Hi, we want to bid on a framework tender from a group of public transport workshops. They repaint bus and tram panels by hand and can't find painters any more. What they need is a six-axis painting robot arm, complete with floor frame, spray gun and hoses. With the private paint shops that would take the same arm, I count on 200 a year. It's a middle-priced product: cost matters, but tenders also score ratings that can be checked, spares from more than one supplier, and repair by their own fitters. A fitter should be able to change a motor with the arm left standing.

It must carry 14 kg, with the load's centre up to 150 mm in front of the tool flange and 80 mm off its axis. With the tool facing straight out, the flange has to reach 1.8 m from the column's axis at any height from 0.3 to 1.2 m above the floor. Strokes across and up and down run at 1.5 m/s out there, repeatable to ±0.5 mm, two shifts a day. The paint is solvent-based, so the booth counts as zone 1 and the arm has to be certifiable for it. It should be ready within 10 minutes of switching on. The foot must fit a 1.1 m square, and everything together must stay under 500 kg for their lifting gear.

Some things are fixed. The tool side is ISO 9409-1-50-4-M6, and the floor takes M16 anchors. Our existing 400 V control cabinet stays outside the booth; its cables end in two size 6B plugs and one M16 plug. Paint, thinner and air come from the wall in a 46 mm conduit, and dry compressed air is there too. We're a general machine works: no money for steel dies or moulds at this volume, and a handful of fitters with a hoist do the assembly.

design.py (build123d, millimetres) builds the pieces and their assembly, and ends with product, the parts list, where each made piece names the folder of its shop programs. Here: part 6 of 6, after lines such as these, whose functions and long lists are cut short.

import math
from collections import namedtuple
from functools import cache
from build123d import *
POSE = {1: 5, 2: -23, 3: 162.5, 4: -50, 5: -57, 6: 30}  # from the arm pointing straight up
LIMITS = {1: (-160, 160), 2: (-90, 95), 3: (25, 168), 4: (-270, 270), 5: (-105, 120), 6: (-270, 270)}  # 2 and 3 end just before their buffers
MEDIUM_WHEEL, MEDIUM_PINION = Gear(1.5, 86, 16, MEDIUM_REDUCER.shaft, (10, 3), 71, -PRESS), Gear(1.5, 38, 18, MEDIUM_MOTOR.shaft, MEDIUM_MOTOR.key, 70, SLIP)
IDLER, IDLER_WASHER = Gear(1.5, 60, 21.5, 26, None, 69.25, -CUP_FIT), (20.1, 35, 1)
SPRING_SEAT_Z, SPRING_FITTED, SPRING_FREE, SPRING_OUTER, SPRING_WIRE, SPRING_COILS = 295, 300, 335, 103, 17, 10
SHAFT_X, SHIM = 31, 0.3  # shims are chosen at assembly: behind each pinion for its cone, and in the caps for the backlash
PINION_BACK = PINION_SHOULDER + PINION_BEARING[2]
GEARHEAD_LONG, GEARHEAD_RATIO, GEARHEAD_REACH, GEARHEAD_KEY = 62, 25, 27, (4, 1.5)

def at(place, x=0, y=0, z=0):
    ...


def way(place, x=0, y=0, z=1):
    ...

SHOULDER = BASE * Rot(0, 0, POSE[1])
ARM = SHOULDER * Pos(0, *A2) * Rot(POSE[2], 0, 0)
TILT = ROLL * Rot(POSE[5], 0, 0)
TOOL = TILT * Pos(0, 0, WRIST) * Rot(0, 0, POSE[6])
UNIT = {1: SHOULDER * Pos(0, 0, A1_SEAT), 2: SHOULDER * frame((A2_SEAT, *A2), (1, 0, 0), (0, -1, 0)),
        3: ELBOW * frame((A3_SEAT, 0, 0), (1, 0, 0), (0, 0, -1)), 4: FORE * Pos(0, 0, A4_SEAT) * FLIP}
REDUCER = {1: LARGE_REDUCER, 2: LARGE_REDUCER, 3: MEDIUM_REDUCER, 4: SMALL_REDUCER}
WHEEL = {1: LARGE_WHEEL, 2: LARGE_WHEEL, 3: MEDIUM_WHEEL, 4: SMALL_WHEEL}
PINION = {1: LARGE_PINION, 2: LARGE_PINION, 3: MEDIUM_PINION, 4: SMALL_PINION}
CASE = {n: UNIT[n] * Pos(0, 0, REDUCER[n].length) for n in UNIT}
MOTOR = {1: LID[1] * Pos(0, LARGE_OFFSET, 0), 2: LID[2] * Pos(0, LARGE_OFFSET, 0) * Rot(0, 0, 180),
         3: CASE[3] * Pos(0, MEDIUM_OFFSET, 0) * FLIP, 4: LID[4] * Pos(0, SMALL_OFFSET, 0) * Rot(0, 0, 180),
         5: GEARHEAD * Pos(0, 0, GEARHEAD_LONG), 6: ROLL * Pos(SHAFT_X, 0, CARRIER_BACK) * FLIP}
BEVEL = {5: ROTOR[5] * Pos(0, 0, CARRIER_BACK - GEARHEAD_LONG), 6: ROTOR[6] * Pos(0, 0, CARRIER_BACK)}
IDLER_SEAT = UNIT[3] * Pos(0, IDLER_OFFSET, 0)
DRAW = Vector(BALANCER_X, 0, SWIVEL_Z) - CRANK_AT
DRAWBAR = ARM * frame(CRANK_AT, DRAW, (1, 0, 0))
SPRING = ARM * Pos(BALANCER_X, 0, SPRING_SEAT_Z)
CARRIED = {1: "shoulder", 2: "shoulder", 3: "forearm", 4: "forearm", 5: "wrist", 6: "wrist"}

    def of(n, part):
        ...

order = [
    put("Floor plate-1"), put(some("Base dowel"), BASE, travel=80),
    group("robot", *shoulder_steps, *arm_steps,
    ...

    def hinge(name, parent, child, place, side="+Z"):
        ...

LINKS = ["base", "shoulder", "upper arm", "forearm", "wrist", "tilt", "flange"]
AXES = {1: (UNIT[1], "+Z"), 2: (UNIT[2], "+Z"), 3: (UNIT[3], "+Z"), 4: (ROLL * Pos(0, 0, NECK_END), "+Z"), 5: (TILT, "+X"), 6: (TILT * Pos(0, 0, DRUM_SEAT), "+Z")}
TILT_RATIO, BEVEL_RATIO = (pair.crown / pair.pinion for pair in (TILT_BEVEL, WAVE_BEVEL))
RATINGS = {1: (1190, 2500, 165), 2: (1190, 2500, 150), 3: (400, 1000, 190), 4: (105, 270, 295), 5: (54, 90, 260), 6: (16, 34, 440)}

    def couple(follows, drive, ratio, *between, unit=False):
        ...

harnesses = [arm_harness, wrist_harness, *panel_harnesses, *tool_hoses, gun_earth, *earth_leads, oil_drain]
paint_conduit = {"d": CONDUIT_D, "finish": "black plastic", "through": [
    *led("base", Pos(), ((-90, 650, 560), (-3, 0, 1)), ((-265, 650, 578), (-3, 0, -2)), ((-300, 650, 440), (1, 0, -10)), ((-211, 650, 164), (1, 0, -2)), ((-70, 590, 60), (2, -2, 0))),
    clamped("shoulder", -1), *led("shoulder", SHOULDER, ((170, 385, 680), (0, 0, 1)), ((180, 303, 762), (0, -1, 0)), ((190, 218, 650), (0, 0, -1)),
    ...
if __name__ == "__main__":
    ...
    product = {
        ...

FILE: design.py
        "joints": [*({**hinge(f"axis {n}", LINKS[n - 1], LINKS[n], *AXES[n]), "range": [end - POSE[n] for end in LIMITS[n]]} for n in AXES),
                   *(hinge(f"input {n}", CARRIED[n], f"input {n}", CASE[n]) for n in UNIT),
                   *(hinge(f"rotor {n}", CARRIED[n], f"rotor {n}", MOTOR[n]) for n in MOTOR),
                   hinge("idler 3", "forearm", "idler 3", IDLER_SEAT * Pos(0, 0, IDLER.seat)),
                   hinge("pinion 5", "wrist", "pinion 5", BEVEL[5] * Pos(0, 0, PINION_BACK)),
                   hinge("wave 6", "tilt", "wave 6", TILT * Pos(0, 0, PINION_BACK)),
                   hinge("crown 6", "tilt", "crown 6", TILT * Pos(SHAFT_X / 2, 0, 0), "+X"),
                   {"name": "balancer", "type": "slide", "on": "upper arm", "moves": "piston", "at": at(SPRING, z=SPRING_FITTED), "axis": way(ARM)},
                   hinge("swivel", "piston", "drawbar", DRAWBAR * Pos(0, 0, DRAW.length), "+X")],
        "loops": [{"between": ["drawbar", "shoulder"], "at": at(DRAWBAR), "axis": way(SHOULDER, 1, 0, 0)}],
        "springs": [{"copy": "Balancer spring-1", "from": ["upper arm", at(SPRING)], "to": ["piston", at(SPRING, z=SPRING_FITTED)]}],
        "couples": [*(couple(f"input {n}", f"axis {n}", sense * REDUCER[n].ratio, of(n, "reducer input"), of(n, "reducer output"), unit=True) for n, sense in zip(UNIT, (1, -1, 1, 1))),
                    *(couple(f"rotor {n}", f"input {n}", -WHEEL[n].teeth / PINION[n].teeth, of(n, "pinion"), of(n, "wheel")) for n in (1, 2, 4)),
                    couple("idler 3", "input 3", -MEDIUM_WHEEL.teeth / IDLER.teeth, "Elbow idler-1", "Elbow wheel-1"),
                    couple("rotor 3", "idler 3", IDLER.teeth / MEDIUM_PINION.teeth, "Elbow pinion-1", "Elbow idler-1"),
                    couple("pinion 5", "axis 5", -TILT_RATIO, "Tilt bevel pinion-1", "Crown wheel-1"),
                    couple("rotor 5", "pinion 5", GEARHEAD_RATIO, "Gearhead sun-1", "Gearhead output-1", unit=True),
                    couple("wave 6", "axis 6", -50, "Wave generator-1", "Wave output-1", unit=True),
                    couple("crown 6", "wave 6", -1 / BEVEL_RATIO, "Double crown wheel-1", "Short bevel pinion-1"),
                    couple("rotor 6", "crown 6", BEVEL_RATIO, "Long bevel pinion-1", "Double crown wheel-1")],  # it turns with axis 5 too, in the same ratio
        "drives": [{"joint": f"axis {n}", "by": [of(n, "motor stator"), of(n, "motor rotor")], "rated": rated, "peak": peak, "speed": speed, "brake": True,
                    **({"with": "axis 5"} if n == 6 else {})} for n, (rated, peak, speed) in RATINGS.items()],
        "tools": [{"on": "Tool flange-1", "at": at(TOOL), "payload_kg": 14}],
        "harnesses": harnesses,
        "cables": [paint_conduit],
        "order": order,
        "stands": False,
        "mounted": ["Floor plate-1"],
        "spec": {"grams": 404000, "mates": [["Tool flange-1", "PCD 50"]]},
        "show": [{"move": {"axis 1": -35, "axis 2": 30, "axis 3": -75, "axis 4": 50, "axis 5": 40, "axis 6": -30}, "seconds": 1.6},
                 {"move": {"axis 1": 30, "axis 4": 110, "axis 5": 30, "axis 6": -80}, "seconds": 1.3},
                 {"move": {"axis 2": 48, "axis 3": -60, "axis 5": 15}, "seconds": 0.6},
                 {"move": {"axis 1": -35, "axis 4": 10, "axis 6": 10}, "seconds": 1.3},
                 {"move": {f"axis {n}": 0 for n in AXES}, "seconds": 1.5}],
    }
